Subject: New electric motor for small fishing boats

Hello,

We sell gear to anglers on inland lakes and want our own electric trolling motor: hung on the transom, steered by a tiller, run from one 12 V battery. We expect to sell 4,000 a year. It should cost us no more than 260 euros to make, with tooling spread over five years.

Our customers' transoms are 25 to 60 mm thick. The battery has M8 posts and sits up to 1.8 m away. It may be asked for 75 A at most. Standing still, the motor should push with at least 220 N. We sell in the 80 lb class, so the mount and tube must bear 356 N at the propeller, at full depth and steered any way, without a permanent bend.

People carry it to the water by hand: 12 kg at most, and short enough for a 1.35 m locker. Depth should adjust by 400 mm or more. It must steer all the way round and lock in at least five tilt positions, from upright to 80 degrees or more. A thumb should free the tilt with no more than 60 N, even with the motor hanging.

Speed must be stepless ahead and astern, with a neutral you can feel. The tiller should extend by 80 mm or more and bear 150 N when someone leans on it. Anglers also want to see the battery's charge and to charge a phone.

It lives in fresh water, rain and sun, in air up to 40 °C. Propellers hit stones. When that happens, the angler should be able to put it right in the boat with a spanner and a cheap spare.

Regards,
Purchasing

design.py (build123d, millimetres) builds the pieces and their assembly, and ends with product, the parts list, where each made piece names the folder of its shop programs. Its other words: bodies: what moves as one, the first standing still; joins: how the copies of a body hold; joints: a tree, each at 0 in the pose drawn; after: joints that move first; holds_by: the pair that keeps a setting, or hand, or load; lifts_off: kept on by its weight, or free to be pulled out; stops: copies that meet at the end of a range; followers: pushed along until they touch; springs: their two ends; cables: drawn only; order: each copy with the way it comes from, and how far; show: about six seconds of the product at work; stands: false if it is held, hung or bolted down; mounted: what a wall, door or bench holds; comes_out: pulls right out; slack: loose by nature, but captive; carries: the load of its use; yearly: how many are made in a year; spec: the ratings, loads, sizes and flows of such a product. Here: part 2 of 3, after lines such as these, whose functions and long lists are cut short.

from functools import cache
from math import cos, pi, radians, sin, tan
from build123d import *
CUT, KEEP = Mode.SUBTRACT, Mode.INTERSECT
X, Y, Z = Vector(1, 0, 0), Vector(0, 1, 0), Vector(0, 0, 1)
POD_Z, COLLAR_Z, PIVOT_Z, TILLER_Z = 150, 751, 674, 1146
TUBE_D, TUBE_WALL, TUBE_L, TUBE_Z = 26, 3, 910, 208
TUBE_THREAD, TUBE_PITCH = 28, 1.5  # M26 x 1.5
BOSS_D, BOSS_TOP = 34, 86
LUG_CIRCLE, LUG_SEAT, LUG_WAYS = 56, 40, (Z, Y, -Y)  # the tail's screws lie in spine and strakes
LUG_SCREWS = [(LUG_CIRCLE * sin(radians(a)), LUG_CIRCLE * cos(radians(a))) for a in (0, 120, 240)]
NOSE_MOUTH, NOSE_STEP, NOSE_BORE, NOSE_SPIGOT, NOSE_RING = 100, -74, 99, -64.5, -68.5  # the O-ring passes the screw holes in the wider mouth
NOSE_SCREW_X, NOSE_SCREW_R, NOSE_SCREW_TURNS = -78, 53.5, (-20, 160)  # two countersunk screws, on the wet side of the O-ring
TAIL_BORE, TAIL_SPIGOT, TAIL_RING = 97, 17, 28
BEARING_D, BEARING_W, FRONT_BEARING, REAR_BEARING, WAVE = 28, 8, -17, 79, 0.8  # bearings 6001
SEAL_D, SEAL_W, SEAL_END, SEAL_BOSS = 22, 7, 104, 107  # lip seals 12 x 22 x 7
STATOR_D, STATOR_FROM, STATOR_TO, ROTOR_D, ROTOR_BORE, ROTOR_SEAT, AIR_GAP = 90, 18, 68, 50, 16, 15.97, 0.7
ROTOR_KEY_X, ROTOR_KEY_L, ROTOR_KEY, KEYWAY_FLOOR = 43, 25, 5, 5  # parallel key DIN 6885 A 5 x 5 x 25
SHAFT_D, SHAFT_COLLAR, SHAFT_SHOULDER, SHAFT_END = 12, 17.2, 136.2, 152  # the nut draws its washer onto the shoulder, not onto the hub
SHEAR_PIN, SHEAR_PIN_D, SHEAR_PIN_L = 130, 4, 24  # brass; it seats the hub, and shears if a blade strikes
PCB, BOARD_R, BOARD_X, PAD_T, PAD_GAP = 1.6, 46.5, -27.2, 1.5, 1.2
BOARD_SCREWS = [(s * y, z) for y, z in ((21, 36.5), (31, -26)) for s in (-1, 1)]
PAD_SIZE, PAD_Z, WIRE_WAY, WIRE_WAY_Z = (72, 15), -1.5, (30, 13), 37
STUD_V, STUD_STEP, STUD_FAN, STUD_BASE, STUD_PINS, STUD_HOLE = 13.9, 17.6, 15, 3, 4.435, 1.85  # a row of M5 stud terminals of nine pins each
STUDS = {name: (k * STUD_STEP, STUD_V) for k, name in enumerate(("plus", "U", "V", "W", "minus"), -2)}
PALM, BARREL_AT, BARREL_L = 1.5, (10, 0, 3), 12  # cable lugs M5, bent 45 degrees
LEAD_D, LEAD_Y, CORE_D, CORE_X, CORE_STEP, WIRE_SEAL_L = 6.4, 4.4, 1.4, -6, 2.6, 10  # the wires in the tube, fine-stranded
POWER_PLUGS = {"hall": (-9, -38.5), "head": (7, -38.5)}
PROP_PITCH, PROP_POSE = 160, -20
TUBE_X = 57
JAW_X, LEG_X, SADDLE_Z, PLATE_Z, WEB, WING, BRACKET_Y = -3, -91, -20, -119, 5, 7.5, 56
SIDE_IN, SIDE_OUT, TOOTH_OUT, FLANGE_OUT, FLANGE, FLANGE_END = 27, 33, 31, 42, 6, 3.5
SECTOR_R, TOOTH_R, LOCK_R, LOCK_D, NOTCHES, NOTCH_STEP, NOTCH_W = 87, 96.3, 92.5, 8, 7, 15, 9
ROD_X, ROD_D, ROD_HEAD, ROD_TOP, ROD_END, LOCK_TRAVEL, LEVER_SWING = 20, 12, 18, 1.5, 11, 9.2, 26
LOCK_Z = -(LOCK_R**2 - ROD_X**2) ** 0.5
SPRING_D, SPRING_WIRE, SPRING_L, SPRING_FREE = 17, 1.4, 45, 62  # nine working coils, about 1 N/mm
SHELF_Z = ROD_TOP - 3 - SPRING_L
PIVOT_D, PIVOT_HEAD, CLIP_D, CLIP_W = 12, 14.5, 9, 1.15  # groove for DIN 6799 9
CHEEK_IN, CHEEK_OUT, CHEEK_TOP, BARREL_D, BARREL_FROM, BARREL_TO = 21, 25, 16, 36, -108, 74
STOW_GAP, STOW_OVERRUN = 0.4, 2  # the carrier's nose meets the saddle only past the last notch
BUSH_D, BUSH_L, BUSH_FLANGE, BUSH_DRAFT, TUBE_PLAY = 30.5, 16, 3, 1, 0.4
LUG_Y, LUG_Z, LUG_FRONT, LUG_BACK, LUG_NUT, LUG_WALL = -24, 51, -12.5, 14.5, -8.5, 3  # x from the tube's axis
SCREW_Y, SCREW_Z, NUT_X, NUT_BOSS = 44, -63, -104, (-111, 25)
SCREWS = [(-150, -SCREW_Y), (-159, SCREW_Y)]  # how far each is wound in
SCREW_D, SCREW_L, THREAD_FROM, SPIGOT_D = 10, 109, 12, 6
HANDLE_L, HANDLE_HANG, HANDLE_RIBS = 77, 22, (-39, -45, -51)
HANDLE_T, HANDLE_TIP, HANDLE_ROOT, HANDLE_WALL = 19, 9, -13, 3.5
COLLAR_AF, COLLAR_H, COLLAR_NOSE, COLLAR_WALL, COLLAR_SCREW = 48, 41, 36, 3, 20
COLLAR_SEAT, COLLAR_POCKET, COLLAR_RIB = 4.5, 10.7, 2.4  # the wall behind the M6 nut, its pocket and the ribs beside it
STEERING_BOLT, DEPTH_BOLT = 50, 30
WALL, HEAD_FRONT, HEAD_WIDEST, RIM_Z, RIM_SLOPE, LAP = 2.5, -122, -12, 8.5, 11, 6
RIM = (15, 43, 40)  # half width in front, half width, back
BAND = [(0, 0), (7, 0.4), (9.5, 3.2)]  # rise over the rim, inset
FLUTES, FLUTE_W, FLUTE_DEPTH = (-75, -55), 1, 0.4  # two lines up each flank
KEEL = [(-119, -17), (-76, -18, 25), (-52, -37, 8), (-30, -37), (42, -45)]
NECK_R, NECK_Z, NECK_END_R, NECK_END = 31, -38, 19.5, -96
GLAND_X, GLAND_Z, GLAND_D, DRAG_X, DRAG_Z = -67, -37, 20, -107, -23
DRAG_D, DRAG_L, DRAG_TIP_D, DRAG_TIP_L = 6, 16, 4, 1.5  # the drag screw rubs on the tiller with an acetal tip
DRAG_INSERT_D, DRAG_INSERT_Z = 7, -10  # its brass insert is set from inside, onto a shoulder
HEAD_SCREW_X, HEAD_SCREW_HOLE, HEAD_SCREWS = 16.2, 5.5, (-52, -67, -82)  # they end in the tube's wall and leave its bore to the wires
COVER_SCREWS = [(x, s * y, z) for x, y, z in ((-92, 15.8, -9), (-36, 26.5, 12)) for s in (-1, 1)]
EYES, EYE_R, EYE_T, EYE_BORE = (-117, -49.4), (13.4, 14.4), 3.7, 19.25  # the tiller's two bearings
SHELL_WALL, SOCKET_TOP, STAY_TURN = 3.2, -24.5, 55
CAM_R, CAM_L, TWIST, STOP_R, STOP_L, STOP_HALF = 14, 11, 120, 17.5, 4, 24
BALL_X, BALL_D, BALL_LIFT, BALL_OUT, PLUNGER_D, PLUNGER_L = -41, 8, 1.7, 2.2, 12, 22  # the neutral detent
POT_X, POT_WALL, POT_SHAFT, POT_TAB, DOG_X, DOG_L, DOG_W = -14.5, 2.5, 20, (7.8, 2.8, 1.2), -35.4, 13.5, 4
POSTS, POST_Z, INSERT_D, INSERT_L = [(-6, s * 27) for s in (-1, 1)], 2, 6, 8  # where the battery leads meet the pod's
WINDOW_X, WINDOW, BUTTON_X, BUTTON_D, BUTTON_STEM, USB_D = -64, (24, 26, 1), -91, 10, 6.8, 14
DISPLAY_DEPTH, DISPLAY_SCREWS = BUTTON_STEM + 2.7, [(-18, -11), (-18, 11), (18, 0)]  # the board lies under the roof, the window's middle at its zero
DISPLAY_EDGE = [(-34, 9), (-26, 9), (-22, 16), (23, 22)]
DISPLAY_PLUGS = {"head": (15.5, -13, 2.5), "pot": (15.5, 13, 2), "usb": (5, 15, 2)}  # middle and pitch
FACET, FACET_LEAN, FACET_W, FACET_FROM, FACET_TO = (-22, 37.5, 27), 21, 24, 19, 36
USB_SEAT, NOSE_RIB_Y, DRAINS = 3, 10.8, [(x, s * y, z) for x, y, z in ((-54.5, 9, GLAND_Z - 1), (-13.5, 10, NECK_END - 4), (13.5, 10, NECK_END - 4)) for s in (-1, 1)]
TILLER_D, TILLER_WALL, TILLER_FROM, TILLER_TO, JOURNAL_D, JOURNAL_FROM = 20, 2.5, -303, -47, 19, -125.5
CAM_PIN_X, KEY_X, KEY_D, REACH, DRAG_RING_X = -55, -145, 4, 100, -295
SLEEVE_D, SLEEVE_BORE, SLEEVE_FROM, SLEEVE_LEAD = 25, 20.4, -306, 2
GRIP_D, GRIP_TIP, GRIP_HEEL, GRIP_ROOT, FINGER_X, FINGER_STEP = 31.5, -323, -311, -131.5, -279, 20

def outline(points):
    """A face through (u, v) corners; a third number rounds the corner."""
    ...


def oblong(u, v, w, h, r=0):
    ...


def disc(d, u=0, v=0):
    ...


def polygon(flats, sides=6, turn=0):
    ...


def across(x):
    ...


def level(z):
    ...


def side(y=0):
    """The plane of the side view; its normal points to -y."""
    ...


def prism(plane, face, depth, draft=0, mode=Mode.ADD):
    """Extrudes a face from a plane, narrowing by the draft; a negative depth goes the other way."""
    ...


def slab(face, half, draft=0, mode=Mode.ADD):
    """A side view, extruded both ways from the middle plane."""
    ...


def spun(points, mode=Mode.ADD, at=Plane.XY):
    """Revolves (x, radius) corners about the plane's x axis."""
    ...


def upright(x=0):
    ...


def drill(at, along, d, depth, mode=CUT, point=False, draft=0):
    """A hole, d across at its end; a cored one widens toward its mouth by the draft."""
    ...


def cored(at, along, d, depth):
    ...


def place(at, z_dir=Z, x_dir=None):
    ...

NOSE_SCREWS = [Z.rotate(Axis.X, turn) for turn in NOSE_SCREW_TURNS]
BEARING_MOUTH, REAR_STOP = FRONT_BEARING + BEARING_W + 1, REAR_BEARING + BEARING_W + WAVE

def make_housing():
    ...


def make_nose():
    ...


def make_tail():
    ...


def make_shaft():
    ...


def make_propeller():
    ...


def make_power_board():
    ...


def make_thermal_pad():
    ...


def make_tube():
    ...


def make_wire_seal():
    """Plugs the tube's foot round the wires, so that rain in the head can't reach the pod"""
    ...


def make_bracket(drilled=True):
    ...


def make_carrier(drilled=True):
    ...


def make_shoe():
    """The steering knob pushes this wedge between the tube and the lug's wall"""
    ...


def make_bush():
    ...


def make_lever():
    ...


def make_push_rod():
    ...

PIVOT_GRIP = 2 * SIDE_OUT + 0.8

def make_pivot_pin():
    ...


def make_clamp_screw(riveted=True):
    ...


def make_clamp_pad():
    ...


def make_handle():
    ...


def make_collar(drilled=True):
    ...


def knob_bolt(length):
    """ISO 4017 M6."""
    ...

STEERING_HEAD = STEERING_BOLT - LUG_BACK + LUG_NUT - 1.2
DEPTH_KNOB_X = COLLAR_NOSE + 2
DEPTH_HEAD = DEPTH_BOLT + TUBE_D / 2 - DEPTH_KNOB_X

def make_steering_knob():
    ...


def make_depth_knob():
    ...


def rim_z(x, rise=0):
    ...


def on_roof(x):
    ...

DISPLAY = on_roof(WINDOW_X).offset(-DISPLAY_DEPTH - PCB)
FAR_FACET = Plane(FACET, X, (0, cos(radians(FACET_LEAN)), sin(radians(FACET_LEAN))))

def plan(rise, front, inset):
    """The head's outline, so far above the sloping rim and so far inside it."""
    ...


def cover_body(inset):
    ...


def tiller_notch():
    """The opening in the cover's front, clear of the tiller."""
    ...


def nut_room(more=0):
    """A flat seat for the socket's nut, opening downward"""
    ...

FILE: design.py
def make_cover(drilled=True):
    with BuildPart() as inside:
        for u, v in DISPLAY_SCREWS:
            foot = DISPLAY.from_local_coords((u - 1.2, v, PCB))
            add(prism(level(foot.Z - 3), oblong(foot.X, v, 7.6, 5.8, 2.8), 20, -0.6, Mode.PRIVATE).split(DISPLAY.offset(PCB)))
        for x, y, z in COVER_SCREWS:
            prism(level(z + WALL), disc(7.4, x, y), 50, -0.6)
            prism(level(z + WALL), disc(2.9, x, y), 50, 0.55, CUT)
        add(cover_body(WALL / 2), mode=KEEP)
    with BuildPart() as cover:
        add(cover_body(0))
        low, high = [FACET[1] - (z - FACET[2]) * tan(radians(FACET_LEAN)) for z in (FACET_FROM, FACET_TO)]
        half = [(low + 0.15, 9), (low, FACET_FROM), (high, FACET_TO), (high - 6, FACET_TO + 2)]
        facets = prism(across(-50), outline(half + [(-y, z) for y, z in half[::-1]]), 60, mode=Mode.PRIVATE)
        add(facets & prism(level(8), oblong(FACET[0], 0, FACET_W + 1, 100), 35, 1.5, Mode.PRIVATE))
        for x in FLUTES:
            for s in (-1, 1):
                flute = prism(level(rim_z(x, BAND[-1][0] + 1)), oblong(x, s * 30, FLUTE_W, 40), 50, -0.6, Mode.PRIVATE)
                add(flute - Pos(0, -s * FLUTE_DEPTH, 0.1) * cover_body(0), mode=CUT)
        add([cover_body(WALL), nut_room()], mode=CUT)
        add(inside.part)
        prism(level(rim_z(RIM[2], -2)), oblong(RIM[2] - WALL - 2.2, 0, 6, 7, 1), LAP + 2, 1, CUT)  # clears the shell's gate mark
        prism(across(HEAD_FRONT - 5), tiller_notch(), 9, mode=CUT)
        # Window, button and socket
        seat = on_roof(WINDOW_X).offset(-WINDOW[2])
        extrude(seat * oblong(0.2, 0, WINDOW[0] + 0.8, WINDOW[1] + 0.4, 2), 5, dir=Z, mode=CUT)
        extrude(seat * oblong(0, 0, WINDOW[0] - 5, WINDOW[1] - 5, 1), 3, dir=-Z, mode=CUT)
        if drilled:
            drill(on_roof(BUTTON_X).origin, -on_roof(BUTTON_X).z_dir, BUTTON_D, 4)
            drill(FAR_FACET.origin, -FAR_FACET.z_dir, USB_D + 0.2, USB_SEAT + 1)
            for u, v in DISPLAY_SCREWS:
                drill(DISPLAY.from_local_coords((u, v, PCB)), DISPLAY.z_dir, 2.4, 7, point=True)
    return cover.part


@cache
def shell_body(inset):
    with BuildPart() as body:
        lean = lambda rise: WALL + 0.3 + inset + (LAP - rise) * tan(radians(3))
        loft([plan(rise, lean(rise), lean(rise)) for rise in (-65, 30)])
        top, front = 28 if inset else LAP, HEAD_FRONT + WALL + 0.3 + inset
        keel = [(x + inset * (x < -40) * (1 if x < -100 else 0.35), z + inset, *[v + inset * (1 if z > -20 else -1) for v in r]) for x, z, *r in KEEL]
        slab(outline([(front, rim_z(front, top)), *keel, (KEEL[-1][0], rim_z(KEEL[-1][0], top))]), 60, mode=KEEP)
        prism(level(-15 + inset / 2), oblong(GLAND_X + 15, 0, 68 - 2 * inset, 38 - 2 * inset, 16 - inset), GLAND_Z + 15.3 + inset / 2, 7)
        taper, foot, top = (NECK_R - NECK_END_R) / (NECK_Z - NECK_END), NECK_END - 6, NECK_Z + 2 + inset
        neck = spun([(foot, 0), *[(z, NECK_R + taper * (z - NECK_Z) - inset) for z in (foot, top)], (top, 0)], Mode.PRIVATE, upright())
        add(neck.split(Plane((0, 0, NECK_END + 1.8 * inset), z_dir=(-tan(radians(RIM_SLOPE)), 0, 1))))
    return body.part


TUBE_TOP = TUBE_Z + TUBE_L - TILLER_Z
SCREW_RECESS = oblong(0, HEAD_SCREWS[1] - 1, 10.4, HEAD_SCREWS[0] - HEAD_SCREWS[-1] + 13, 5)
BALL_Z = BALL_LIFT - CAM_R - BALL_D / 2
PLUNGER_TOP = BALL_Z + BALL_D / 2 - BALL_OUT


def make_shell(drilled=True):
    with BuildPart() as inside:
        stop_z, stop_l = -CAM_R - 0.6, TILLER_TO + STOP_L - EYES[1]
        for face, top in ((disc(TUBE_D + 5.6), SOCKET_TOP), (oblong(HEAD_SCREW_X + 6, 0, 20, 15), HEAD_SCREWS[0] + 8), (disc(GLAND_D + 6, GLAND_X), GLAND_Z + 9), (disc(2 * DRAG_INSERT_D, DRAG_X), DRAG_INSERT_Z),
                          (disc(PLUNGER_D + 4.6, BALL_X), -STOP_R - 0.5), (oblong(EYES[1] + stop_l / 2, 0, stop_l, -2 * stop_z * tan(radians(STOP_HALF))), stop_z), (oblong(POT_X, 0, POT_WALL - 0.3, 14.5), 8)):
            prism(level(top), face, NECK_END - 5 - top, -0.55)
        for x, y, z, d in [*[(x, y, z + WALL, 11) for x, y, z in COVER_SCREWS], *[(x, y, POST_Z, INSERT_D + 4) for x, y in POSTS]]:
            prism(level(z), disc(d, x, y), -80, -0.55)
        wall = prism(level(4), oblong(EYES[1], 0, EYE_T - 0.2, 90), -45, -0.55, Mode.PRIVATE)
        add(wall - prism(across(EYES[1] - 5), outline([(-30, 10), (-21, -19, 4), (21, -19, 4), (30, 10)]), 10, mode=Mode.PRIVATE))
        stay = prism(level(20), oblong(30, 0, 34, 2.2), -120, -0.55, Mode.PRIVATE) & slab(outline([(14, -99), (14, SOCKET_TOP), (34, 12), (46, 12), (46, -99)]), 5, mode=Mode.PRIVATE)
        for s in (-1, 1):  # two stays tie the rim to the socket, and two ribs carry the front eye
            add(stay.rotate(Axis.Z, s * STAY_TURN))
            rib = prism(level(9), oblong(-92, s * NOSE_RIB_Y, 52, 1.6), -48, -0.55, Mode.PRIVATE)
            add(rib & slab(outline([(EYES[0] - 0.5, -39), (EYES[0], 6), (-108, 8), (-80, 8, 10), (GLAND_X - 1, GLAND_Z + 8), (GLAND_X - 0.5, -39)]), 20, mode=Mode.PRIVATE))
        add(shell_body(WALL / 2) + prism(level(-14), oblong(-95, 0, 48, 25), 25, mode=Mode.PRIVATE), mode=KEEP)
        for x, r, foot in zip(EYES, EYE_R, (KEEL[0][1] + 1, GLAND_Z + 1)):
            eye = prism(level(r), oblong(x, 0, EYE_T, 2 * r), foot - r, -0.55, Mode.PRIVATE)
            add(eye & prism(across(x - 5), outline([(-r - 0.6, foot), (r + 0.6, foot), (r - 0.1, r, r - 0.3), (0.1 - r, r, r - 0.3)]), 10, mode=Mode.PRIVATE))
    with BuildPart() as shell:
        add(shell_body(0))
        prism(level(-16), disc(11.4, DRAG_X), DRAG_Z + 16, 2)
        add(shell_body(SHELL_WALL), mode=CUT)
        add(inside.part)
        # The potentiometer's bush and its locating tab drop into one slot
        tab_r, tab_w, tab_t = POT_TAB
        prism(across(POT_X - 3), outline([(-3.8, 12), (-3.55, -3.55, 3.5), (3.55, -3.55, 3.5), (3.8, 12)]), 6, mode=CUT)
        prism(level(-tab_r - tab_t), oblong(POT_X, 0, 6, tab_w + 0.05), tab_r, -0.55, CUT)
        for x, y, z in COVER_SCREWS:
            cored((x, y, z - 60), Z, 7.2, 60)
            drill((x, y, z), Z, 3.8, WALL)
        for x, y in POSTS:
            drill((x, y, POST_Z), -Z, INSERT_D - 0.06, INSERT_L)
            add(drill((x, y, POST_Z), -Z, INSERT_D - 1.3, 56, Mode.PRIVATE, draft=0.6) & shell_body(SHELL_WALL), mode=CUT)
        cored((0, 0, TUBE_TOP - 80), Z, TUBE_D - 1.6, 80)
        drill((0, 0, TUBE_TOP), Z, TUBE_D - 2 * TUBE_WALL, 4)
        prism(across(HEAD_SCREW_X), SCREW_RECESS, 30, -1, CUT)
        cored((GLAND_X, 0, GLAND_Z - 1), Z, GLAND_D - 2, 12)
        drill((DRAG_X, 0, DRAG_INSERT_Z), -Z, DRAG_INSERT_D - 0.06, INSERT_L)
        cored((DRAG_X, 0, DRAG_Z), Z, DRAG_D + 0.4, DRAG_INSERT_Z - INSERT_L - DRAG_Z)
        cored((BALL_X, 0, -CAM_R), -Z, PLUNGER_D - 2.4, 24)
        if drilled:
            drill((0, 0, TUBE_TOP - 80), Z, TUBE_D + 0.1, 80, point=True)
            drill((HEAD_FRONT, 0, 0), X, EYE_BORE, TILLER_TO - HEAD_FRONT)
            for z in HEAD_SCREWS:
                drill((HEAD_SCREW_X, 0, z), -X, HEAD_SCREW_HOLE, 6)
            drill((GLAND_X, 0, GLAND_Z), Z, GLAND_D, 12)  # for the gland's M20 x 1.5
            drill((BALL_X, 0, GLAND_Z - 1), Z, PLUNGER_D, 25)
            for start in DRAINS:
                drill(start, Z, 2, 15)
    return shell.part

TILLER = [(TILLER_FROM, TILLER_D / 2 - 0.6), (TILLER_FROM + 1.5, TILLER_D / 2), (JOURNAL_FROM, TILLER_D / 2), (JOURNAL_FROM, JOURNAL_D / 2), (TILLER_TO - 0.5, JOURNAL_D / 2), (TILLER_TO, JOURNAL_D / 2 - 0.5)]
DRAG_GROOVE = (17.1, 2.6)


def make_tiller_tube():
    with BuildPart() as tube:
        bore, (floor, width) = TILLER_D / 2 - TILLER_WALL, DRAG_GROOVE
        spun([(TILLER_FROM, bore), *TILLER, (TILLER_TO, bore)])
        spun([(DRAG_RING_X + a * width / 2, r) for a, r in ((-1, floor / 2), (1, floor / 2), (1, TILLER_D), (-1, TILLER_D))], CUT)
        with BuildSketch(), Locations((KEY_X - REACH / 2, 0)):
            SlotCenterToCenter(REACH, KEY_D + 0.2)
        extrude(amount=TILLER_D, both=True, mode=CUT)
        drill((CAM_PIN_X, 0, TILLER_D), -Z, KEY_D, 2 * TILLER_D)
    return tube.part


def sleeve_mouth(end, way):
    """A lead-in for the drag ring; both ends have it, so that the blank goes into the drill jig either way round"""
    return [(end, SLEEVE_BORE / 2 + SLEEVE_LEAD * tan(radians(20))), (end + way * SLEEVE_LEAD, SLEEVE_BORE / 2)]


def make_sleeve():
    with BuildPart() as sleeve:
        spun([*sleeve_mouth(SLEEVE_FROM, 1)[::-1], (SLEEVE_FROM, SLEEVE_D / 2), (GRIP_ROOT, SLEEVE_D / 2), *sleeve_mouth(GRIP_ROOT, -1)])
        drill((KEY_X, 0, SLEEVE_D), -Z, KEY_D - 0.1, 2 * SLEEVE_D)
    return sleeve.part


def make_grip():
    with BuildPart() as grip:
        r = GRIP_D / 2
        spun([(GRIP_TIP, 0), (GRIP_TIP, r), (GRIP_ROOT - 8, r, 30), (GRIP_ROOT, r + 0.6), (GRIP_ROOT, 0)])
        slab(outline([(GRIP_TIP, r + 1), (GRIP_TIP + 3, 0, 40), (GRIP_HEEL, -r - 1), (GRIP_TIP - 5, -r - 1), (GRIP_TIP - 5, r + 1)]), GRIP_D, mode=CUT)
        for k in range(4):
            slab(disc(32, FINGER_X + k * FINGER_STEP, -r - 14), GRIP_D, mode=CUT)
        drill((GRIP_ROOT, 0, 0), -X, SLEEVE_D - 1.2, GRIP_ROOT - SLEEVE_FROM)
        spun([(SLEEVE_FROM, 0), (SLEEVE_FROM, 9), (SLEEVE_FROM - 8, 6), (SLEEVE_FROM - 8, 0)], CUT)
    return grip.part

def make_ring():
    with BuildPart() as ring:
        r, bore, back = GRIP_D / 2, JOURNAL_D / 2 + 0.1, HEAD_FRONT - 0.5
        spun([(back, bore), (back, r - 0.2, 1), (GRIP_ROOT + 0.5, r), (GRIP_ROOT + 0.5, r - WALL), (JOURNAL_FROM, r - WALL - 0.2), (JOURNAL_FROM, bore)])
    return ring.part


def d_shaft(d):
    """The potentiometer's shaft, 6 across with a flat at 4.5."""
    return (disc(d) - oblong(0, d / 2 + 3.5, 10, 10)).face()


def make_cam(drilled=True):
    with BuildPart() as cam:
        bore, back, tip, web = TILLER_D / 2 - TILLER_WALL - 0.05, TILLER_TO + CAM_L, CAM_PIN_X - 4.5, TILLER_TO + 2.5
        spun([(tip, 4.4), (tip, bore - 0.15), (TILLER_TO, bore), (TILLER_TO, CAM_R), (back, CAM_R - 0.1), (back, CAM_R - 3.3), (web, CAM_R - 3.4), (web, 4.2)])
        prism(across(web), oblong(0, 3.8 - CAM_R, 9, 3, 1), back - web, 0.6)
        half, end = 180 - TWIST - STOP_HALF, TILLER_TO + STOP_L
        revolve((side() * outline([(TILLER_TO, CAM_R - 1), (end, CAM_R - 1), (end, STOP_R - 0.1), (TILLER_TO, STOP_R)])).rotate(Axis.X, -half), Axis.X, 2 * half)
        apex = BALL_Z + (BALL_D / 2 - 0.04) / sin(radians(45))
        prism(across(web - 0.5), outline([(-5, apex - 5), (5, apex - 5), (1.4, apex - 1.4), (-1.4, apex - 1.4)]), CAM_L, -0.55, CUT)  # neutral
        prism(across(end + 1), oblong(0, CAM_R, DOG_W + 0.1, 10), CAM_L, -0.55, CUT)
        if drilled:
            drill((CAM_PIN_X, 0, TILLER_D), -Z, KEY_D, 2 * TILLER_D)
    return cam.part


def make_dog():
    """Turns the potentiometer by a finger that floats in the cam's notch, so that no load on the tiller reaches its shaft"""
    with BuildPart() as dog:
        prism(across(DOG_X), disc(11), DOG_L, 0.6)
        prism(across(DOG_X), outline([(-4, 0), (4, 0), (DOG_W / 2 + 0.5, CAM_R + 0.5, 1), (-DOG_W / 2 - 0.5, CAM_R + 0.5, 1)]), 2.5, 0.6)
        prism(across(DOG_X), oblong(0, CAM_R - 2, DOG_W, 4, 1), -5.5, 0.55)
        prism(across(DOG_X), d_shaft(6), DOG_L, -0.55, CUT)
    return dog.part


def make_window():
    with BuildPart() as window:
        prism(Plane.XY, oblong(0, 0, *WINDOW[:2], 2), WINDOW[2])
    return window.part


def make_button():
    with BuildPart() as button:
        r = BUTTON_D / 2 + 0.1
        spun([(1.4, 0), (1.2, r + 2, 1), (0, r + 2), (0, r), (-WALL, r), (-WALL, r + 0.6), (-WALL - 1.2, r - 0.3), (-WALL - 1.2, r - 1.3), (0.5, r - 1.4), (0.5, 1.7), (-BUTTON_STEM, 1.5), (-BUTTON_STEM, 0)], at=upright())
    return button.part


def make_display_board():
    with BuildPart() as board:
        with BuildSketch():
            add(outline([(x, -y, 1) for x, y in DISPLAY_EDGE] + [(x, y, 1) for x, y in DISPLAY_EDGE[::-1]]))
            with Locations(DISPLAY_SCREWS):
                Circle(1.6, mode=CUT)
        extrude(amount=PCB)
    return board.part


# ---------------------------------------------------------------- bought parts


def stack(*steps, bore=0):
    """Round or hexagonal steps along z: (face or diameter, from, to)."""
    with BuildPart() as part:
        for shape, a, b in steps:
            prism(level(a), shape if isinstance(shape, Face) else disc(shape), b - a)
        if bore:
            drill((0, 0, -100), Z, bore, 200)
    return part.part


def make_rivet():
    with BuildPart() as rivet:
        head = [(2.4, 0), (2.4, 2.4, 2), (0, 3.5), (0, 2)]
        spun(head + [(-HANDLE_T - z, r, *rest) for z, r, *rest in head[::-1]], at=upright())
    return rivet.part


def button_screw(length):
    """ISO 7380 M5."""
    with BuildPart() as screw:
        spun([(-length, 0), (-length, 2.5), (0, 2.5), (0, 4.75), (0.6, 4.75), (2.75, 2.6, 3), (2.75, 0)], at=upright())
    return screw.part


def cable_lug():
    """The palm lies on z = 0, and the barrel rises toward +x."""
    with BuildPart() as part:
        prism(Plane.XY, outline([(-5, -5, 4.9), (7, -5), (9.5, -3), (9.5, 3), (7, 5), (-5, 5, 4.9)]), PALM)
        spun([(-3, 0), (-3, 1.1), (0, 3.5), (BARREL_L, 3.5), (BARREL_L, 0)], at=Plane(BARREL_AT, X + Z, Y))
        drill((0, 0, 0), Z, 5.3, PALM)
    return part.part


def o_ring(bore, cord):
    return Solid.make_torus((bore + cord) / 2, cord / 2)


def coil(d, wire, length):
    return stack((d, 0, length), bore=d - 2 * wire)


def path(*stops):
    """A cable's way: lists of (body, points), each point heading from its neighbour before to the one after."""
    points = [(body, Vector(p)) for body, some in stops for p in some]
    legs = [(b[1] - a[1]) / (b[1] - a[1]).length ** 0.5 for a, b in zip(points, points[1:])]
    ways = [a + b for a, b in zip(legs[:1] + legs, legs + legs[-1:])]
    return [[body, list(p), list(way.normalized())] for (body, p), way in zip(points, ways)]


POD, MOUNT, HEAD = Pos(0, 0, POD_Z), Pos(-TUBE_X, 0, PIVOT_Z), Pos(0, 0, TILLER_Z)
ROTOR, ROTOR_UP = POD * Rot(PROP_POSE, 0, 0), Z.rotate(Axis.X, PROP_POSE)
POWER = POD * place((BOARD_X, 0, 0), -X, -Y)
STUD_LUGS = {name: POWER * Pos(u, v, PCB + STUD_BASE) * Rot(0, 0, -90 - STUD_FAN * u / STUD_STEP) for name, (u, v) in STUDS.items()}
DOWN_LUGS = [HEAD * place((x, y, POST_Z + PALM), -Z, (8, -0.9 * y, 0)) for x, y in POSTS]
BATTERY_LUGS = [HEAD * place((x, y, POST_Z + 2 * PALM), -Z, (-30, -0.42 * y, 0)) for x, y in POSTS]
POT_AT = HEAD * place((POT_X + POT_WALL / 2, 0, 0), -X, -Y)
FUSE_AT, FUSE_WAY = Vector(-55, -25, 868), Vector(1, 0, 0.14).normalized()
TERMINALS = [(-64, -8, 892), (-90, -4, 1022)]

if __name__ == "__main__":
    clamp_screw, clamp_pad, handle, bush = make_clamp_screw(), make_clamp_pad(), make_handle(), make_bush()
    nut_m10, nut_m6, rivet = stack((polygon(16), 0, 8.4), bore=10), stack((polygon(10), 0, 5.2), bore=6), make_rivet()
    inner_ring, outer_ring, seal = stack((17.1, 0, BEARING_W), bore=SHAFT_D), stack((BEARING_D, 0, BEARING_W), bore=17.7), stack((SEAL_D, 0, SEAL_W), bore=SHAFT_D - 0.3)
    tail_screw, board_screw, head_screw, post_screw = stack((7, 0, 4), (4, -16, 0)), stack((5.6, 0, 2.4), (3, -8, 0)), button_screw(6), button_screw(10)
    nose_screw = stack((4, -10, 0)) + Solid.make_cone(2, 4.48, 2.48, level(-2.48))
    stud, stud_nut, crimp_lug = stack((oblong(0, 0, 10, 10), 0, STUD_BASE), (5, 0, 13)), stack((polygon(8), 0, 4.7), (7.5, 4.7, 6.2), bore=5), cable_lug()
    cover_screw, display_screw = stack((6.6, 0, 2.9), (3.5, -16, 0)), stack((5.5, 0, 2.4), (2.9, -8, 0))
    terminal = stack((oblong(0, 0, 7, 7, 3), -6, 6)) + Pos(0, 0.6, 13) * Rot(90, 0, 0) * stack((15, 0, 1.2), bore=8.4)
    assembly = Compound(children=[
        MOUNT * make_bracket(),  # Bracket-1
        *[MOUNT * place((NUT_X, y, SCREW_Z), X, Y) * nut_m10 for x, y in SCREWS],  # Clamp nut
        *[MOUNT * Pos(x, y, SCREW_Z) * clamp_screw for x, y in SCREWS],  # Clamp screw
        *[MOUNT * place((x + SCREW_L, y, SCREW_Z), X) * clamp_pad for x, y in SCREWS],  # Clamp pad
        *[MOUNT * Pos(x, y, SCREW_Z) * Rot(0, HANDLE_HANG, 0) * handle for x, y in SCREWS],  # Handle
        *[MOUNT * place((x, y - HANDLE_T / 2, SCREW_Z), -Y) * rivet for x, y in SCREWS],  # Handle rivet
        MOUNT * Pos(0, -SIDE_OUT, 0) * Rot(0, 0, 90) * make_pivot_pin(),  # Pivot pin-1
        MOUNT * place((0, PIVOT_GRIP - SIDE_OUT, 0), Y, X) * stack((18.5, 0, 1.1), bore=CLIP_D),  # Pivot clip-1
        MOUNT * make_carrier(),  # Carrier-1
        *[MOUNT * place((TUBE_X, 0, z), way, X * way.Z) * bush for z, way in ((BARREL_TO, Z), (BARREL_FROM, -Z))],  # Bush
        MOUNT * make_lever(),  # Tilt lever-1
        MOUNT * place((ROD_X, 0, ROD_TOP), Y, -Z) * make_push_rod(),  # Push rod-1
        MOUNT * Pos(ROD_X, 0, SHELF_Z) * coil(SPRING_D, SPRING_WIRE, SPRING_L),  # Lock spring-1
        MOUNT * place((ROD_X, -30, LOCK_Z), Y) * stack((LOCK_D, 0, 60)),  # Lock pin-1
        MOUNT * place((ROD_X, 0, LOCK_Z - LOCK_D / 2 - 6), -Z) * stack((5, -6, 0)),  # Lock screw-1
        MOUNT * Pos(TUBE_X, 0, LUG_Z) * make_shoe(),  # Friction shoe-1
        MOUNT * place((TUBE_X + LUG_NUT, LUG_Y, LUG_Z), X, Y) * nut_m6,  # Knob nut-1
        MOUNT * place((TUBE_X + LUG_BACK, LUG_Y, LUG_Z), X, Z) * make_steering_knob(),  # Steering knob-1
        MOUNT * place((TUBE_X + LUG_BACK + STEERING_HEAD, LUG_Y, LUG_Z), X, Z) * knob_bolt(STEERING_BOLT),  # Steering bolt-1
        Pos(0, 0, COLLAR_Z) * make_collar(),  # Depth collar-1
        place((COLLAR_NOSE - COLLAR_SEAT - 5.45, 0, COLLAR_Z + COLLAR_SCREW), X, Z) * nut_m6,  # Knob nut-2
        place((DEPTH_KNOB_X, 0, COLLAR_Z + COLLAR_SCREW), X, Z) * make_depth_knob(),  # Depth knob-1
        place((DEPTH_KNOB_X + DEPTH_HEAD, 0, COLLAR_Z + COLLAR_SCREW), X, Z) * knob_bolt(DEPTH_BOLT),  # Depth bolt-1
        Pos(0, 0, TUBE_Z) * make_tube(),  # Tube-1
        Pos(0, 0, TUBE_Z) * make_wire_seal(),  # Wire seal-1
        POD * make_housing(),  # Pod housing-1
        POD * make_nose(),  # Nose cone-1
        POD * make_tail(),  # Tail cap-1
        POD * place((NOSE_RING, 0, 0), X) * o_ring(95, 2),  # Nose O-ring-1
        POD * place((TAIL_RING, 0, 0), X) * o_ring(93.5, 2),  # Tail O-ring-1
        *[POD * place(X * NOSE_SCREW_X + out * NOSE_SCREW_R, out) * nose_screw for out in NOSE_SCREWS],  # Nose screw
        *[POD * place((LUG_SEAT, y, z), X) * tail_screw for y, z in LUG_SCREWS],  # Tail screw
        POD * place((BOARD_X + PAD_GAP, 0, PAD_Z), -X, -Y) * make_thermal_pad(),  # Thermal pad-1
        POWER * make_power_board(),  # Power board-1
        *[POWER * Pos(u, v, PCB) * stud for u, v in STUDS.values()],  # Stud terminal
        *[frame * crimp_lug for frame in (*STUD_LUGS.values(), *DOWN_LUGS, *BATTERY_LUGS)],  # Cable lug
        *[frame * Pos(Z=PALM) * stud_nut for frame in STUD_LUGS.values()],  # Stud nut
        *[POD * place((BOARD_X - PCB, y, z), -X) * board_screw for y, z in BOARD_SCREWS],  # Board screw
        POD * place((0, 0, 0), X) * stack((STATOR_D - 0.06, STATOR_FROM, STATOR_TO), (78, STATOR_FROM - 10, STATOR_TO + 10), bore=ROTOR_D + 2 * AIR_GAP),  # Stator-1
        ROTOR * place((0, 0, 0), X, Y) * (stack((ROTOR_D, STATOR_FROM, STATOR_TO), bore=ROTOR_BORE) - stack((oblong(0, 7.3, ROTOR_KEY + 0.03, 6), STATOR_FROM, STATOR_TO))),  # Rotor-1
        ROTOR * Pos(ROTOR_KEY_X, 0, KEYWAY_FLOOR) * extrude(SlotOverall(ROTOR_KEY_L, ROTOR_KEY), ROTOR_KEY),  # Rotor key-1
        ROTOR * make_shaft(),  # Shaft-1
        *[POD * place((x, 0, 0), X) * inner_ring for x in (FRONT_BEARING, REAR_BEARING)],  # Bearing inner ring
        *[POD * place((x, 0, 0), X) * outer_ring for x in (FRONT_BEARING, REAR_BEARING)],  # Bearing outer ring
        POD * place((REAR_STOP - WAVE, 0, 0), X) * stack((27.5, 0, WAVE), bore=22.5),  # Wave washer-1
        *[POD * place((SEAL_END - k * SEAL_W, 0, 0), X) * seal for k in (1, 2)],  # Shaft seal
        ROTOR * Pos(SHEAR_PIN, 0, -SHEAR_PIN_L / 2) * stack((SHEAR_PIN_D, 0, SHEAR_PIN_L)),  # Shear pin-1
        ROTOR * make_propeller(),  # Propeller-1
        ROTOR * place((SHAFT_SHOULDER, 0, 0), X) * stack((24, 0, 2), bore=8.4),  # Propeller washer-1
        ROTOR * place((SHAFT_SHOULDER + 2, 0, 0), X) * stack((polygon(13), 0, 6.8), (12, 6.8, 9.2), bore=8),  # Propeller nut-1
        HEAD * make_shell(),  # Lower shell-1
        HEAD * make_cover(),  # Cover-1
        *[HEAD * place((HEAD_SCREW_X, 0, z), X) * head_screw for z in HEAD_SCREWS],  # Head screw
        *[HEAD * Pos(x, y, POST_Z) * stack((INSERT_D, -INSERT_L, 0), bore=5) for x, y in POSTS],  # Post insert
        *[HEAD * Pos(x, y, POST_Z + 2 * PALM) * post_screw for x, y in POSTS],  # Post screw
        *[HEAD * place(at, -Z) * cover_screw for at in COVER_SCREWS],  # Cover screw
        HEAD * place((GLAND_X, 0, GLAND_Z + 0.3), -Z) * stack((GLAND_D, -9, 0), (polygon(22), 0, 3), (19, 3, 4), (polygon(22), 4, 14), (19, 14, 17), bore=13.5),  # Cable gland-1
        HEAD * Pos(DRAG_X, 0, DRAG_INSERT_Z) * stack((DRAG_INSERT_D, -INSERT_L, 0), bore=DRAG_D),  # Drag insert-1
        HEAD * place((DRAG_X, 0, -JOURNAL_D / 2 - DRAG_L), -Z) * stack((DRAG_D, DRAG_TIP_L - DRAG_L, 0)),  # Drag screw-1
        HEAD * Pos(DRAG_X, 0, -JOURNAL_D / 2) * stack((DRAG_TIP_D, -DRAG_TIP_L, 0)),  # Drag tip-1
        HEAD * make_tiller_tube(),  # Tiller tube-1
        HEAD * make_ring(),  # Thrust ring-1
        HEAD * make_cam(),  # Throttle cam-1
        HEAD * Pos(CAM_PIN_X, 0, -9) * stack((KEY_D + 0.04, 0, 18), bore=2.4),  # Cam pin-1
        HEAD * place((DRAG_RING_X, 0, 0), X) * o_ring(17, 2),  # Drag ring-1
        HEAD * make_sleeve(),  # Sleeve-1
        HEAD * Pos(KEY_X, 0, -12) * stack((KEY_D, 0, 24)),  # Key pin-1
        HEAD * make_grip(),  # Grip-1
        POT_AT * (stack((17, -9, 0), (7, 0, 6.5), (oblong(0, -POT_TAB[0], *POT_TAB[1:]), 0, 2)) - stack((6.1, -3, 7))),  # Potentiometer-1
        POT_AT * stack((6, -2.9, 8), (d_shaft(6), 8, POT_SHAFT)),  # Potentiometer shaft-1
        POT_AT * Pos(Z=POT_WALL) * stack((polygon(11), 0, 2), bore=7),  # Potentiometer nut-1
        HEAD * make_dog(),  # Drive dog-1
        HEAD * Pos(BALL_X, 0, PLUNGER_TOP) * (stack((PLUNGER_D, -PLUNGER_L, 0)) - stack((BALL_D + 0.1, -BALL_D, 0))),  # Neutral plunger-1

        HEAD * Pos(BALL_X, 0, BALL_Z) * Solid.make_sphere(BALL_D / 2),  # Neutral ball-1
        HEAD * on_roof(WINDOW_X).offset(-WINDOW[2]).location * make_window(),  # Window-1
        HEAD * on_roof(BUTTON_X).location * make_button(),  # Boost button-1
        HEAD * FAR_FACET.location * stack((18, 0, 3.5), (USB_D, -18, 0)),  # USB socket-1
        HEAD * FAR_FACET.location * stack((polygon(16), -USB_SEAT - 2.5, -USB_SEAT), bore=USB_D),  # USB nut-1
        HEAD * DISPLAY.location * make_display_board(),  # Display board-1
        *[HEAD * DISPLAY.location * place((u, v, 0), -Z) * display_screw for u, v in DISPLAY_SCREWS],  # Display screw
        place(FUSE_AT, FUSE_WAY) * stack((20, -26, 26), (15, -37, 37)),  # Fuse holder-1
        *[place(at, way, X) * terminal for at, way in zip(TERMINALS, (-Z, Z))],  # Ring terminal
    ])


def made(folder, material, finish, **more):
    return {"folder": folder, "material": material, "finish": finish, **more}


def bought(name, finish, material, **more):
    return {"bought": name, "finish": finish, "material": material, **more}


def thread(male, d, pitch, a, b):
    return {"male": male, "d": d, "pitch": pitch, "from": list(a), "to": list(b)}


def at(frame, *point):
    return list((frame * Pos(*point)).position)


def both(name, count=2):
    return [f"{name}-{k + 1}" for k in range(count)]


def put(copies, way=None, travel=60, **more):
    return {"put": [copies] if isinstance(copies, str) else copies, **({"from": list(way), "travel": travel} if way else {}), **more}


def group(name, way, travel, *steps):
    return [{"group": name, "steps": list(steps)}, put("@" + name, way, travel)]


def down_tube(x, y):
    """A wire's way to its place in the seal; the bundle takes half a turn."""
    turns = {0: 180, 25: 180, 60: 180, 200: 144, 340: 108, 480: 72, 620: 36, 760: 0, 850: 0, 885: 0, TUBE_L - WIRE_SEAL_L: 0, TUBE_L: 0, TUBE_L + 3: 0}
    return [Vector(x, y, TILLER_Z + TUBE_TOP - drop).rotate(Axis.Z, turn) for drop, turn in turns.items()]

def to_lug(frame):
    return [at(frame, *(Vector(BARREL_AT) + (X + Z).normalized() * along)) for along in (BARREL_L + 3, BARREL_L)]


def battery_lead(k):
    """From the gland, past the rear eye, to a post."""
    s = 2 * k - 1
    return [*in_head((GLAND_X, 3.3 * s, -60), (GLAND_X, 3.3 * s, -38), (GLAND_X + 1, 5 * s, -28), (-60, 13 * s, -18.5), (EYES[1], 18 * s, -15), (-37, 17.5 * s, -14.5)), *to_lug(BATTERY_LUGS[k])]


def cores(colours, way):
    """Thin wires side by side, 2 apart like the pins of their plug."""
    return [{"d": CORE_D, "finish": f"{colour} plastic", "through": path(("motor", way(2 * k + 1 - len(colours))))} for k, colour in enumerate(colours)]


def from_plug(name, shift):
    u, v, pitch = DISPLAY_PLUGS[name]
    return [at(HEAD * DISPLAY.location, u + shift * pitch / 2, v, drop) for drop in (0, -8)]


def in_head(*points):
    return [(x, y, TILLER_Z + z) for x, y, z in points]


def through_bulkhead(y, row):
    return [(x, y, POD_Z + WIRE_WAY_Z + row) for x in (-14, -32)]


def in_nose(y, r, angles):
    """Part of a loop in front of the power board."""
    return [(-58 - r * sin(radians(a)), y, POD_Z + 10.5 + r * cos(radians(a))) for a in angles]


def to_stud(y, row, name):
    """From the motor room, round a loop, to a stud of the power board."""
    lane = -0.6 * STUDS[name][0]
    return [*through_bulkhead(y, row), (-46, (y + lane) / 2, POD_Z + WIRE_WAY_Z + 0.8 * row), *in_nose(lane, 21, (15, 60, 105, 145, 185)), *to_lug(STUD_LUGS[name])]


def to_plug(y, name, shift=0):
    """The thin wires pass outside the loops."""
    u, v = POWER_PLUGS[name]
    return [*through_bulkhead(y, 3), *in_nose(y, 28, (10, 50, 90)), (-78, y, POD_Z - 22), *[(x, -u - shift, POD_Z + v) for x in (-48, -38, BOARD_X - PCB)]]


CASTING, NYLON, STEEL = ("aluminium A380", "#1c1c1e paint"), ("PA6-GF30", "#1a1a1a plastic"), ("stainless steel 304", "stainless steel")
MOTOR = "frameless brushless motor set 90 x 50, 12 V 800 W 950 rpm, with Hall sensors"
POT = "sealed potentiometer 10k linear, 17 mm, 6 mm D shaft, with locating tab"
PLUNGER = "ball spring plunger M12 x 22, ball 8, 26 to 49 N, stainless, with thread lock"
DRAG = f"socket set screw M{DRAG_D} x {DRAG_L} with thrust pad, stainless, with thread lock patch"
DEPTH_DOWN = TILLER_Z + NECK_END - 3.6 - COLLAR_Z - COLLAR_H
DEPTH_UP = PIVOT_Z + BARREL_FROM - BUSH_FLANGE - POD_Z - BOSS_TOP
TILT = (NOTCHES - 1) * NOTCH_STEP

product = {
    "name": "Electric trolling motor",
    "yearly": 4000,
    "pieces": {
        "Bracket": made("bracket", *CASTING),
        "Clamp screw": made("clamp_screw", *STEEL, set=True, threads=[thread(True, SCREW_D, 1.5, (THREAD_FROM, 0, 0), (SCREW_L, 0, 0))]),
        "Clamp pad": made("clamp_pad", *STEEL),
        "Handle": made("handle", *NYLON),
        "Pivot pin": made("pivot_pin", *STEEL),
        "Carrier": made("carrier", *CASTING),
        "Friction shoe": made("friction_shoe", "acetal (POM)", "black plastic"),
        "Bush": made("bush", "acetal (POM)", "black plastic"),
        "Tilt lever": made("tilt_lever", *NYLON),
        "Push rod": made("push_rod", *STEEL),
        "Lock spring": made("lock_spring", *STEEL),
        "Steering knob": made("steering_knob", *NYLON),
        "Depth collar": made("depth_collar", *NYLON),
        "Depth knob": made("depth_knob", *NYLON),
        "Tube": made("tube", "stainless steel 304", "polished stainless steel", threads=[thread(True, TUBE_D, TUBE_PITCH, (0, 0, 0), (0, 0, TUBE_THREAD))]),  # ordered cold drawn, 450 MPa proof stress
        "Wire seal": made("wire_seal", "rubber EPDM", "black rubber"),
        "Pod housing": made("pod_housing", *CASTING, threads=[thread(False, TUBE_D, TUBE_PITCH, (0, 0, BOSS_TOP), (0, 0, BOSS_TOP - TUBE_THREAD - 2))]),
        "Nose cone": made("nose_cone", *CASTING),
        "Tail cap": made("tail_cap", *CASTING),
        "Shaft": made("shaft", "stainless steel 316", "stainless steel"),  # from bright drawn bar, 350 MPa proof stress
        "Propeller": made("propeller", *NYLON),
        "Thermal pad": made("thermal_pad", "silicone", "grey rubber"),  # a ceramic-filled gap pad, 3 W/mK, self-adhesive on one side
        "Power board": made("power_board", "FR4", "green"),
        "Lower shell": made("lower_shell", *NYLON),
        "Cover": made("cover", "ASA", "#1a1a1a plastic"),
        "Tiller tube": made("tiller_tube", "aluminium 6061-T6", "black anodised aluminium"),
        "Thrust ring": made("thrust_ring", "ASA", "#a02830 plastic"),
        "Throttle cam": made("throttle_cam", "acetal (POM)", "white plastic"),
        "Sleeve": made("sleeve", "acetal (POM)", "black plastic"),
        "Grip": made("grip", "rubber EPDM", "black rubber"),
        "Drive dog": made("drive_dog", "acetal (POM)", "white plastic"),
        "Window": made("window", "PC", "clear"),
        "Boost button": made("boost_button", "silicone", "black rubber"),  # its dome flexes and its stem presses the board's switch; it has no joint
        "Display board": made("display_board", "FR4", "green"),
        **{name: {"bought": size, "material": "stainless steel 316", "finish": "stainless steel"} for name, size in {
            "Clamp nut": "ISO4032 M10", "Handle rivet": f"RIVET 4x{HANDLE_T}", "Pivot clip": f"DIN6799 {CLIP_D}", "Lock pin": "ISO2338 8x60", "Lock screw": "ISO4026 M5x6", "Knob nut": "ISO4032 M6",
            "Steering bolt": f"ISO4017 M6x{STEERING_BOLT}", "Depth bolt": f"ISO4017 M6x{DEPTH_BOLT}", "Tail screw": "ISO4762 M4x16", "Board screw": "ISO7045 M3x8", "Stud nut": "ISO7040 M5",
            "Propeller washer": "large washer ISO 7093, 8.4 x 24 x 2", "Propeller nut": "ISO7040 M8", "Head screw": "ISO7380 M5x6", "Post screw": "ISO7380 M5x10",
            "Cover screw": "TAPPING 3.5x16", "Display screw": "TAPPING 2.9x8", "Cam pin": "spring pin ISO 8752 4 x 18", "Key pin": "ISO2338 4x24",
            "Rotor key": "parallel key DIN 6885 A 5 x 5 x 25", "Neutral ball": PLUNGER}.items()},
        "Neutral plunger": bought(PLUNGER, "stainless steel", "stainless steel 316", threads=[thread(True, PLUNGER_D, 1.75, (0, 0, 0), (0, 0, -PLUNGER_L))]),
        "Nose screw": bought("ISO10642 M4x10", "blackened steel", "stainless steel 316"),
        "Shear pin": bought(f"ISO2338 {SHEAR_PIN_D}x{SHEAR_PIN_L}", "brass", "brass C360"),
        "Post insert": bought("INSERT M5x8", "brass", "brass C360"),
        "Stud terminal": bought("board stud terminal M5, 85 A, reflow soldered", "tin", "brass C360", threads=[thread(True, 5, 0.8, (0, 0, 13), (0, 0, STUD_BASE))]),  # its nine pins are left out
        "Cable lug": bought("crimp cable lug M5 for 10 mm2, 45 degrees, with sleeve", "tin", "copper"),
        "Drag insert": bought(f"INSERT M{DRAG_D}x{INSERT_L}", "brass", "brass C360"),
        "Drag screw": bought(DRAG, "blackened steel", "stainless steel 316", threads=[thread(True, DRAG_D, 1, (0, 0, 0), (0, 0, DRAG_TIP_L - DRAG_L))]),
        "Drag tip": bought(DRAG, "white plastic", "acetal (POM)"),
        "Nose O-ring": bought("ORING 95x2", "black rubber", "rubber NBR"),
        "Tail O-ring": bought("ORING 93.5x2", "black rubber", "rubber NBR"),
        "Drag ring": bought("ORING 17x2", "black rubber", "rubber NBR"),
        "Bearing inner ring": {"bought": "BEARING 6001"},
        "Bearing outer ring": {"bought": "BEARING 6001"},
        "Wave washer": bought("wave spring washer for bearing 6001, 1.6 free", "spring steel", "spring steel", flexible=True),  # drawn flat at its fitted height
        "Shaft seal": bought("radial shaft seal 12 x 22 x 7", "black rubber", "rubber NBR"),
        "Stator": bought(MOTOR, "steel", "steel", grams=1600),
        "Rotor": bought(MOTOR, "steel", "steel", grams=650),
        "Cable gland": bought("cable gland M20 x 1.5 with two-hole insert", "black plastic", "PA6", threads=[thread(True, GLAND_D, 1.5, (0, 0, 0), (0, 0, -9))]),
        "Potentiometer": bought(POT, "steel", "steel", grams=8, threads=[thread(True, 7, 0.75, (0, 0, 0), (0, 0, 6.5))]),
        "Potentiometer shaft": bought(POT, "steel", "steel", grams=3),
        "Potentiometer nut": bought("panel nut M7 x 0.75", "zinc steel", "steel", threads=[thread(False, 7, 0.75, (0, 0, 0), (0, 0, 2))]),
        "USB socket": bought("USB-C charging socket 5 V 1 A, panel mount M14 x 1, with gasket and cap", "black plastic", "PA6", grams=10, threads=[thread(True, USB_D, 1, (0, 0, 0), (0, 0, -12))]),  # fed by the display board's converter
        "USB nut": bought("panel nut M14 x 1", "nickel", "brass", threads=[thread(False, USB_D, 1, (0, 0, -USB_SEAT), (0, 0, -USB_SEAT - 2.5))]),
        "Fuse holder": bought("in-line fuse holder with 80 A fuse", "#e8e4e0 plastic", "PC", grams=45),
        "Ring terminal": bought("ring terminal M8 for 10 mm2", "tin", "copper"),
    },
    "bodies": {
        "frame": ["Bracket-1"],
        **{f"screw {k}": [f"Clamp screw-{k}"] for k in (1, 2)},
        **{f"pad {k}": [f"Clamp pad-{k}"] for k in (1, 2)},
        **{f"handle {k}": [f"Handle-{k}", f"Handle rivet-{k}"] for k in (1, 2)},
        "carrier": ["Carrier-1", *both("Bush"), "Friction shoe-1", "Knob nut-1"],
        "lever": ["Tilt lever-1"],
        "lock": ["Push rod-1", "Lock pin-1", "Lock screw-1", "Lock spring-1"],
        "steering knob": ["Steering knob-1", "Steering bolt-1"],
        "collar": ["Depth collar-1", "Knob nut-2"],
        "depth knob": ["Depth knob-1", "Depth bolt-1"],
        "motor": ["Tube-1", "Pod housing-1", "Nose cone-1", "Tail cap-1", "Nose O-ring-1", "Tail O-ring-1", *both("Nose screw"), *both("Tail screw", 3), "Thermal pad-1", "Power board-1",
                  *both("Board screw", 4), "Stator-1", *both("Bearing outer ring"), "Wave washer-1", *both("Shaft seal"), "Lower shell-1", "Cover-1", *both("Head screw", 3),
                  *both("Cover screw", 4), "Cable gland-1", "Potentiometer-1", "Potentiometer nut-1", "Neutral plunger-1", "Window-1", "Boost button-1", "USB socket-1",
                  "USB nut-1", "Wire seal-1", "Display board-1", *both("Display screw", 3), *both("Stud terminal", 5), *both("Stud nut", 5), *both("Cable lug", 9), *both("Post insert"), *both("Post screw"), "Drag insert-1"],
        "rotor": ["Shaft-1", "Rotor key-1", "Rotor-1", *both("Bearing inner ring"), "Shear pin-1", "Propeller-1", "Propeller washer-1", "Propeller nut-1"],
        "tiller": ["Tiller tube-1", "Thrust ring-1", "Throttle cam-1", "Cam pin-1", "Drag ring-1", "Drive dog-1", "Potentiometer shaft-1"],
        "grip": ["Sleeve-1", "Key pin-1", "Grip-1"],
        "drag screw": ["Drag screw-1", "Drag tip-1"],
        "ball": ["Neutral ball-1"],
        "leads": ["Fuse holder-1", *both("Ring terminal")],
    },
    "joins": [
        *[[bush, "Carrier-1", "snap"] for bush in both("Bush")], *[[stud, "Power board-1", "solder"] for stud in both("Stud terminal", 5)],
        *[[insert, "Lower shell-1", "press"] for insert in (*both("Post insert"), "Drag insert-1")],  # their knurl is left out
        ["Steering knob-1", "Steering bolt-1", "overmould"], ["Depth knob-1", "Depth bolt-1", "overmould"],
        ["Stator-1", "Tail cap-1", "glue"], ["Thermal pad-1", "Pod housing-1", "glue"], ["Rotor-1", "Shaft-1", "glue"],
        ["Tube-1", "Pod housing-1", "glue"],  # locks and seals the thread
        *[[screw, "Nose cone-1", "glue"] for screw in both("Nose screw")], *[[screw, "Pod housing-1", "glue"] for screw in both("Tail screw", 3) + both("Board screw", 4)],  # thread lock
        *[[screw, "Tube-1", "glue"] for screw in both("Head screw", 3)], ["Lock screw-1", "Push rod-1", "glue"],  # thread lock
        *[[ring, "Shaft-1", "press"] for ring in both("Bearing inner ring")], *[[seal, "Tail cap-1", "press"] for seal in both("Shaft seal")],  # the seals' rubber oversize is left out
        ["Cam pin-1", "Throttle cam-1", "press"], ["Key pin-1", "Sleeve-1", "press"], ["Grip-1", "Sleeve-1", "press"], ["Wire seal-1", "Tube-1", "press"],
        ["Window-1", "Cover-1", "glue"], ["Boost button-1", "Cover-1", "snap"],
    ],
    "joints": [
        *[joint for k, (x, y) in enumerate(SCREWS, 1) for joint in (
            {"name": f"clamp {k}", "type": "screw", "on": "frame", "moves": f"screw {k}", "at": at(MOUNT, NUT_X, y, SCREW_Z), "axis": [1, 0, 0], "pitch": 1.5,
             "range": [(LEG_X - SCREW_L - x) / 1.5 * 360, (NUT_BOSS[0] - 8.5 - x) / 1.5 * 360], "after": {f"handle {k}": 90 - HANDLE_HANG}},
            {"name": f"pad {k}", "type": "hinge", "on": f"screw {k}", "moves": f"pad {k}", "at": at(MOUNT, x + SCREW_L, y, SCREW_Z), "axis": [1, 0, 0]},  # it also rocks a little on its rivet
            {"name": f"handle {k}", "type": "hinge", "on": f"screw {k}", "moves": f"handle {k}", "at": at(MOUNT, x, y, SCREW_Z), "axis": [0, 1, 0],
             "range": [0, 180 - 2 * HANDLE_HANG], "holds_by": "hand"})],
        {"name": "tilt", "type": "hinge", "on": "frame", "moves": "carrier", "at": at(MOUNT, 0, 0, 0), "axis": [0, -1, 0], "range": [0, TILT + STOW_OVERRUN], "after": {"lever": LEVER_SWING},
         "holds_by": ["Lock pin-1", "Bracket-1"]},
        {"name": "lever", "type": "hinge", "on": "carrier", "moves": "lever", "at": at(MOUNT, 0, 0, 0), "axis": [0, 1, 0], "range": [0, LEVER_SWING]},
        {"name": "lock", "type": "slide", "on": "carrier", "moves": "lock", "at": at(MOUNT, ROD_X, 0, LOCK_Z), "axis": [0, 0, -1], "range": [0, LOCK_TRAVEL]},
        {"name": "steering knob", "type": "screw", "on": "carrier", "moves": "steering knob", "at": at(MOUNT, TUBE_X, LUG_Y, LUG_Z), "axis": [1, 0, 0], "pitch": 1, "range": [0, 8 * 360], "comes_out": True},  # at 0 it has pushed the shoe onto the tube
        {"name": "steer", "type": "hinge", "on": "carrier", "moves": "collar", "at": [0, 0, COLLAR_Z], "axis": [0, 0, 1], "lifts_off": True, "holds_by": ["Friction shoe-1", "Tube-1"]},
        {"name": "depth knob", "type": "screw", "on": "collar", "moves": "depth knob", "at": [COLLAR_NOSE, 0, COLLAR_Z + COLLAR_SCREW], "axis": [1, 0, 0], "pitch": 1, "range": [0, 21 * 360], "comes_out": True},
        {"name": "depth", "type": "slide", "on": "collar", "moves": "motor", "at": [0, 0, COLLAR_Z], "axis": [0, 0, 1], "range": [-DEPTH_DOWN, DEPTH_UP],
         "after": {"depth knob": 360, "leads": 60}, "holds_by": ["Depth bolt-1", "Tube-1"]},
        {"name": "propeller", "type": "hinge", "on": "motor", "moves": "rotor", "at": [0, 0, POD_Z], "axis": [1, 0, 0]},
        {"name": "throttle", "type": "hinge", "on": "motor", "moves": "tiller", "at": [EYES[1], 0, TILLER_Z], "axis": [1, 0, 0], "range": [-TWIST, TWIST], "holds_by": ["Drag tip-1", "Tiller tube-1"]},
        {"name": "drag screw", "type": "screw", "on": "motor", "moves": "drag screw", "at": at(HEAD, DRAG_X, 0, DRAG_Z), "axis": [0, 0, -1], "pitch": 1, "range": [0, INSERT_L * 360], "comes_out": True},
        {"name": "reach", "type": "slide", "on": "tiller", "moves": "grip", "at": [KEY_X, 0, TILLER_Z], "axis": [-1, 0, 0], "range": [0, REACH], "holds_by": ["Drag ring-1", "Sleeve-1"]},
        {"name": "ball", "type": "slide", "on": "motor", "moves": "ball", "at": at(HEAD, BALL_X, 0, BALL_Z), "axis": [0, 0, -1], "range": [0, BALL_OUT]},
        {"name": "leads", "type": "hinge", "on": "motor", "moves": "leads", "at": [GLAND_X, 0, TILLER_Z - 60], "axis": [0, 1, 0], "slack": True},
    ],
    "stops": [
        *[{"joint": f"handle {k}", "at": end, "between": [f"Handle-{k}", f"Clamp screw-{k}"]} for k in (1, 2) for end in (0, 180 - 2 * HANDLE_HANG)],
        *[{"joint": "tilt", "at": end, "between": ["Carrier-1", "Bracket-1"]} for end in (0, TILT + STOW_OVERRUN)],
        {"joint": "lever", "at": 0, "between": ["Tilt lever-1", "Carrier-1"]},
        *[{"joint": "lock", "at": end, "between": ["Lock pin-1", "Carrier-1"]} for end in (0, LOCK_TRAVEL)],
        {"joint": "depth", "at": -DEPTH_DOWN, "between": ["Lower shell-1", "Depth collar-1"]},
        {"joint": "depth", "at": DEPTH_UP, "between": ["Pod housing-1", "Bush-2"]},
        *[{"joint": "throttle", "at": end, "between": ["Throttle cam-1", "Lower shell-1"]} for end in (-TWIST, TWIST)],
        *[{"joint": "reach", "at": end, "between": ["Key pin-1", "Tiller tube-1"]} for end in (0, REACH)],
    ],
    "followers": [
        {"joint": "lock", "between": ["Push rod-1", "Tilt lever-1"], "toward": -1},
        {"joint": "ball", "between": ["Neutral ball-1", "Throttle cam-1"], "toward": -1},
    ],
    "springs": [
        {"copy": "Lock spring-1", "from": ["carrier", at(MOUNT, ROD_X, 0, SHELF_Z)], "to": ["lock", at(MOUNT, ROD_X, 0, SHELF_Z + SPRING_L)]},
    ],
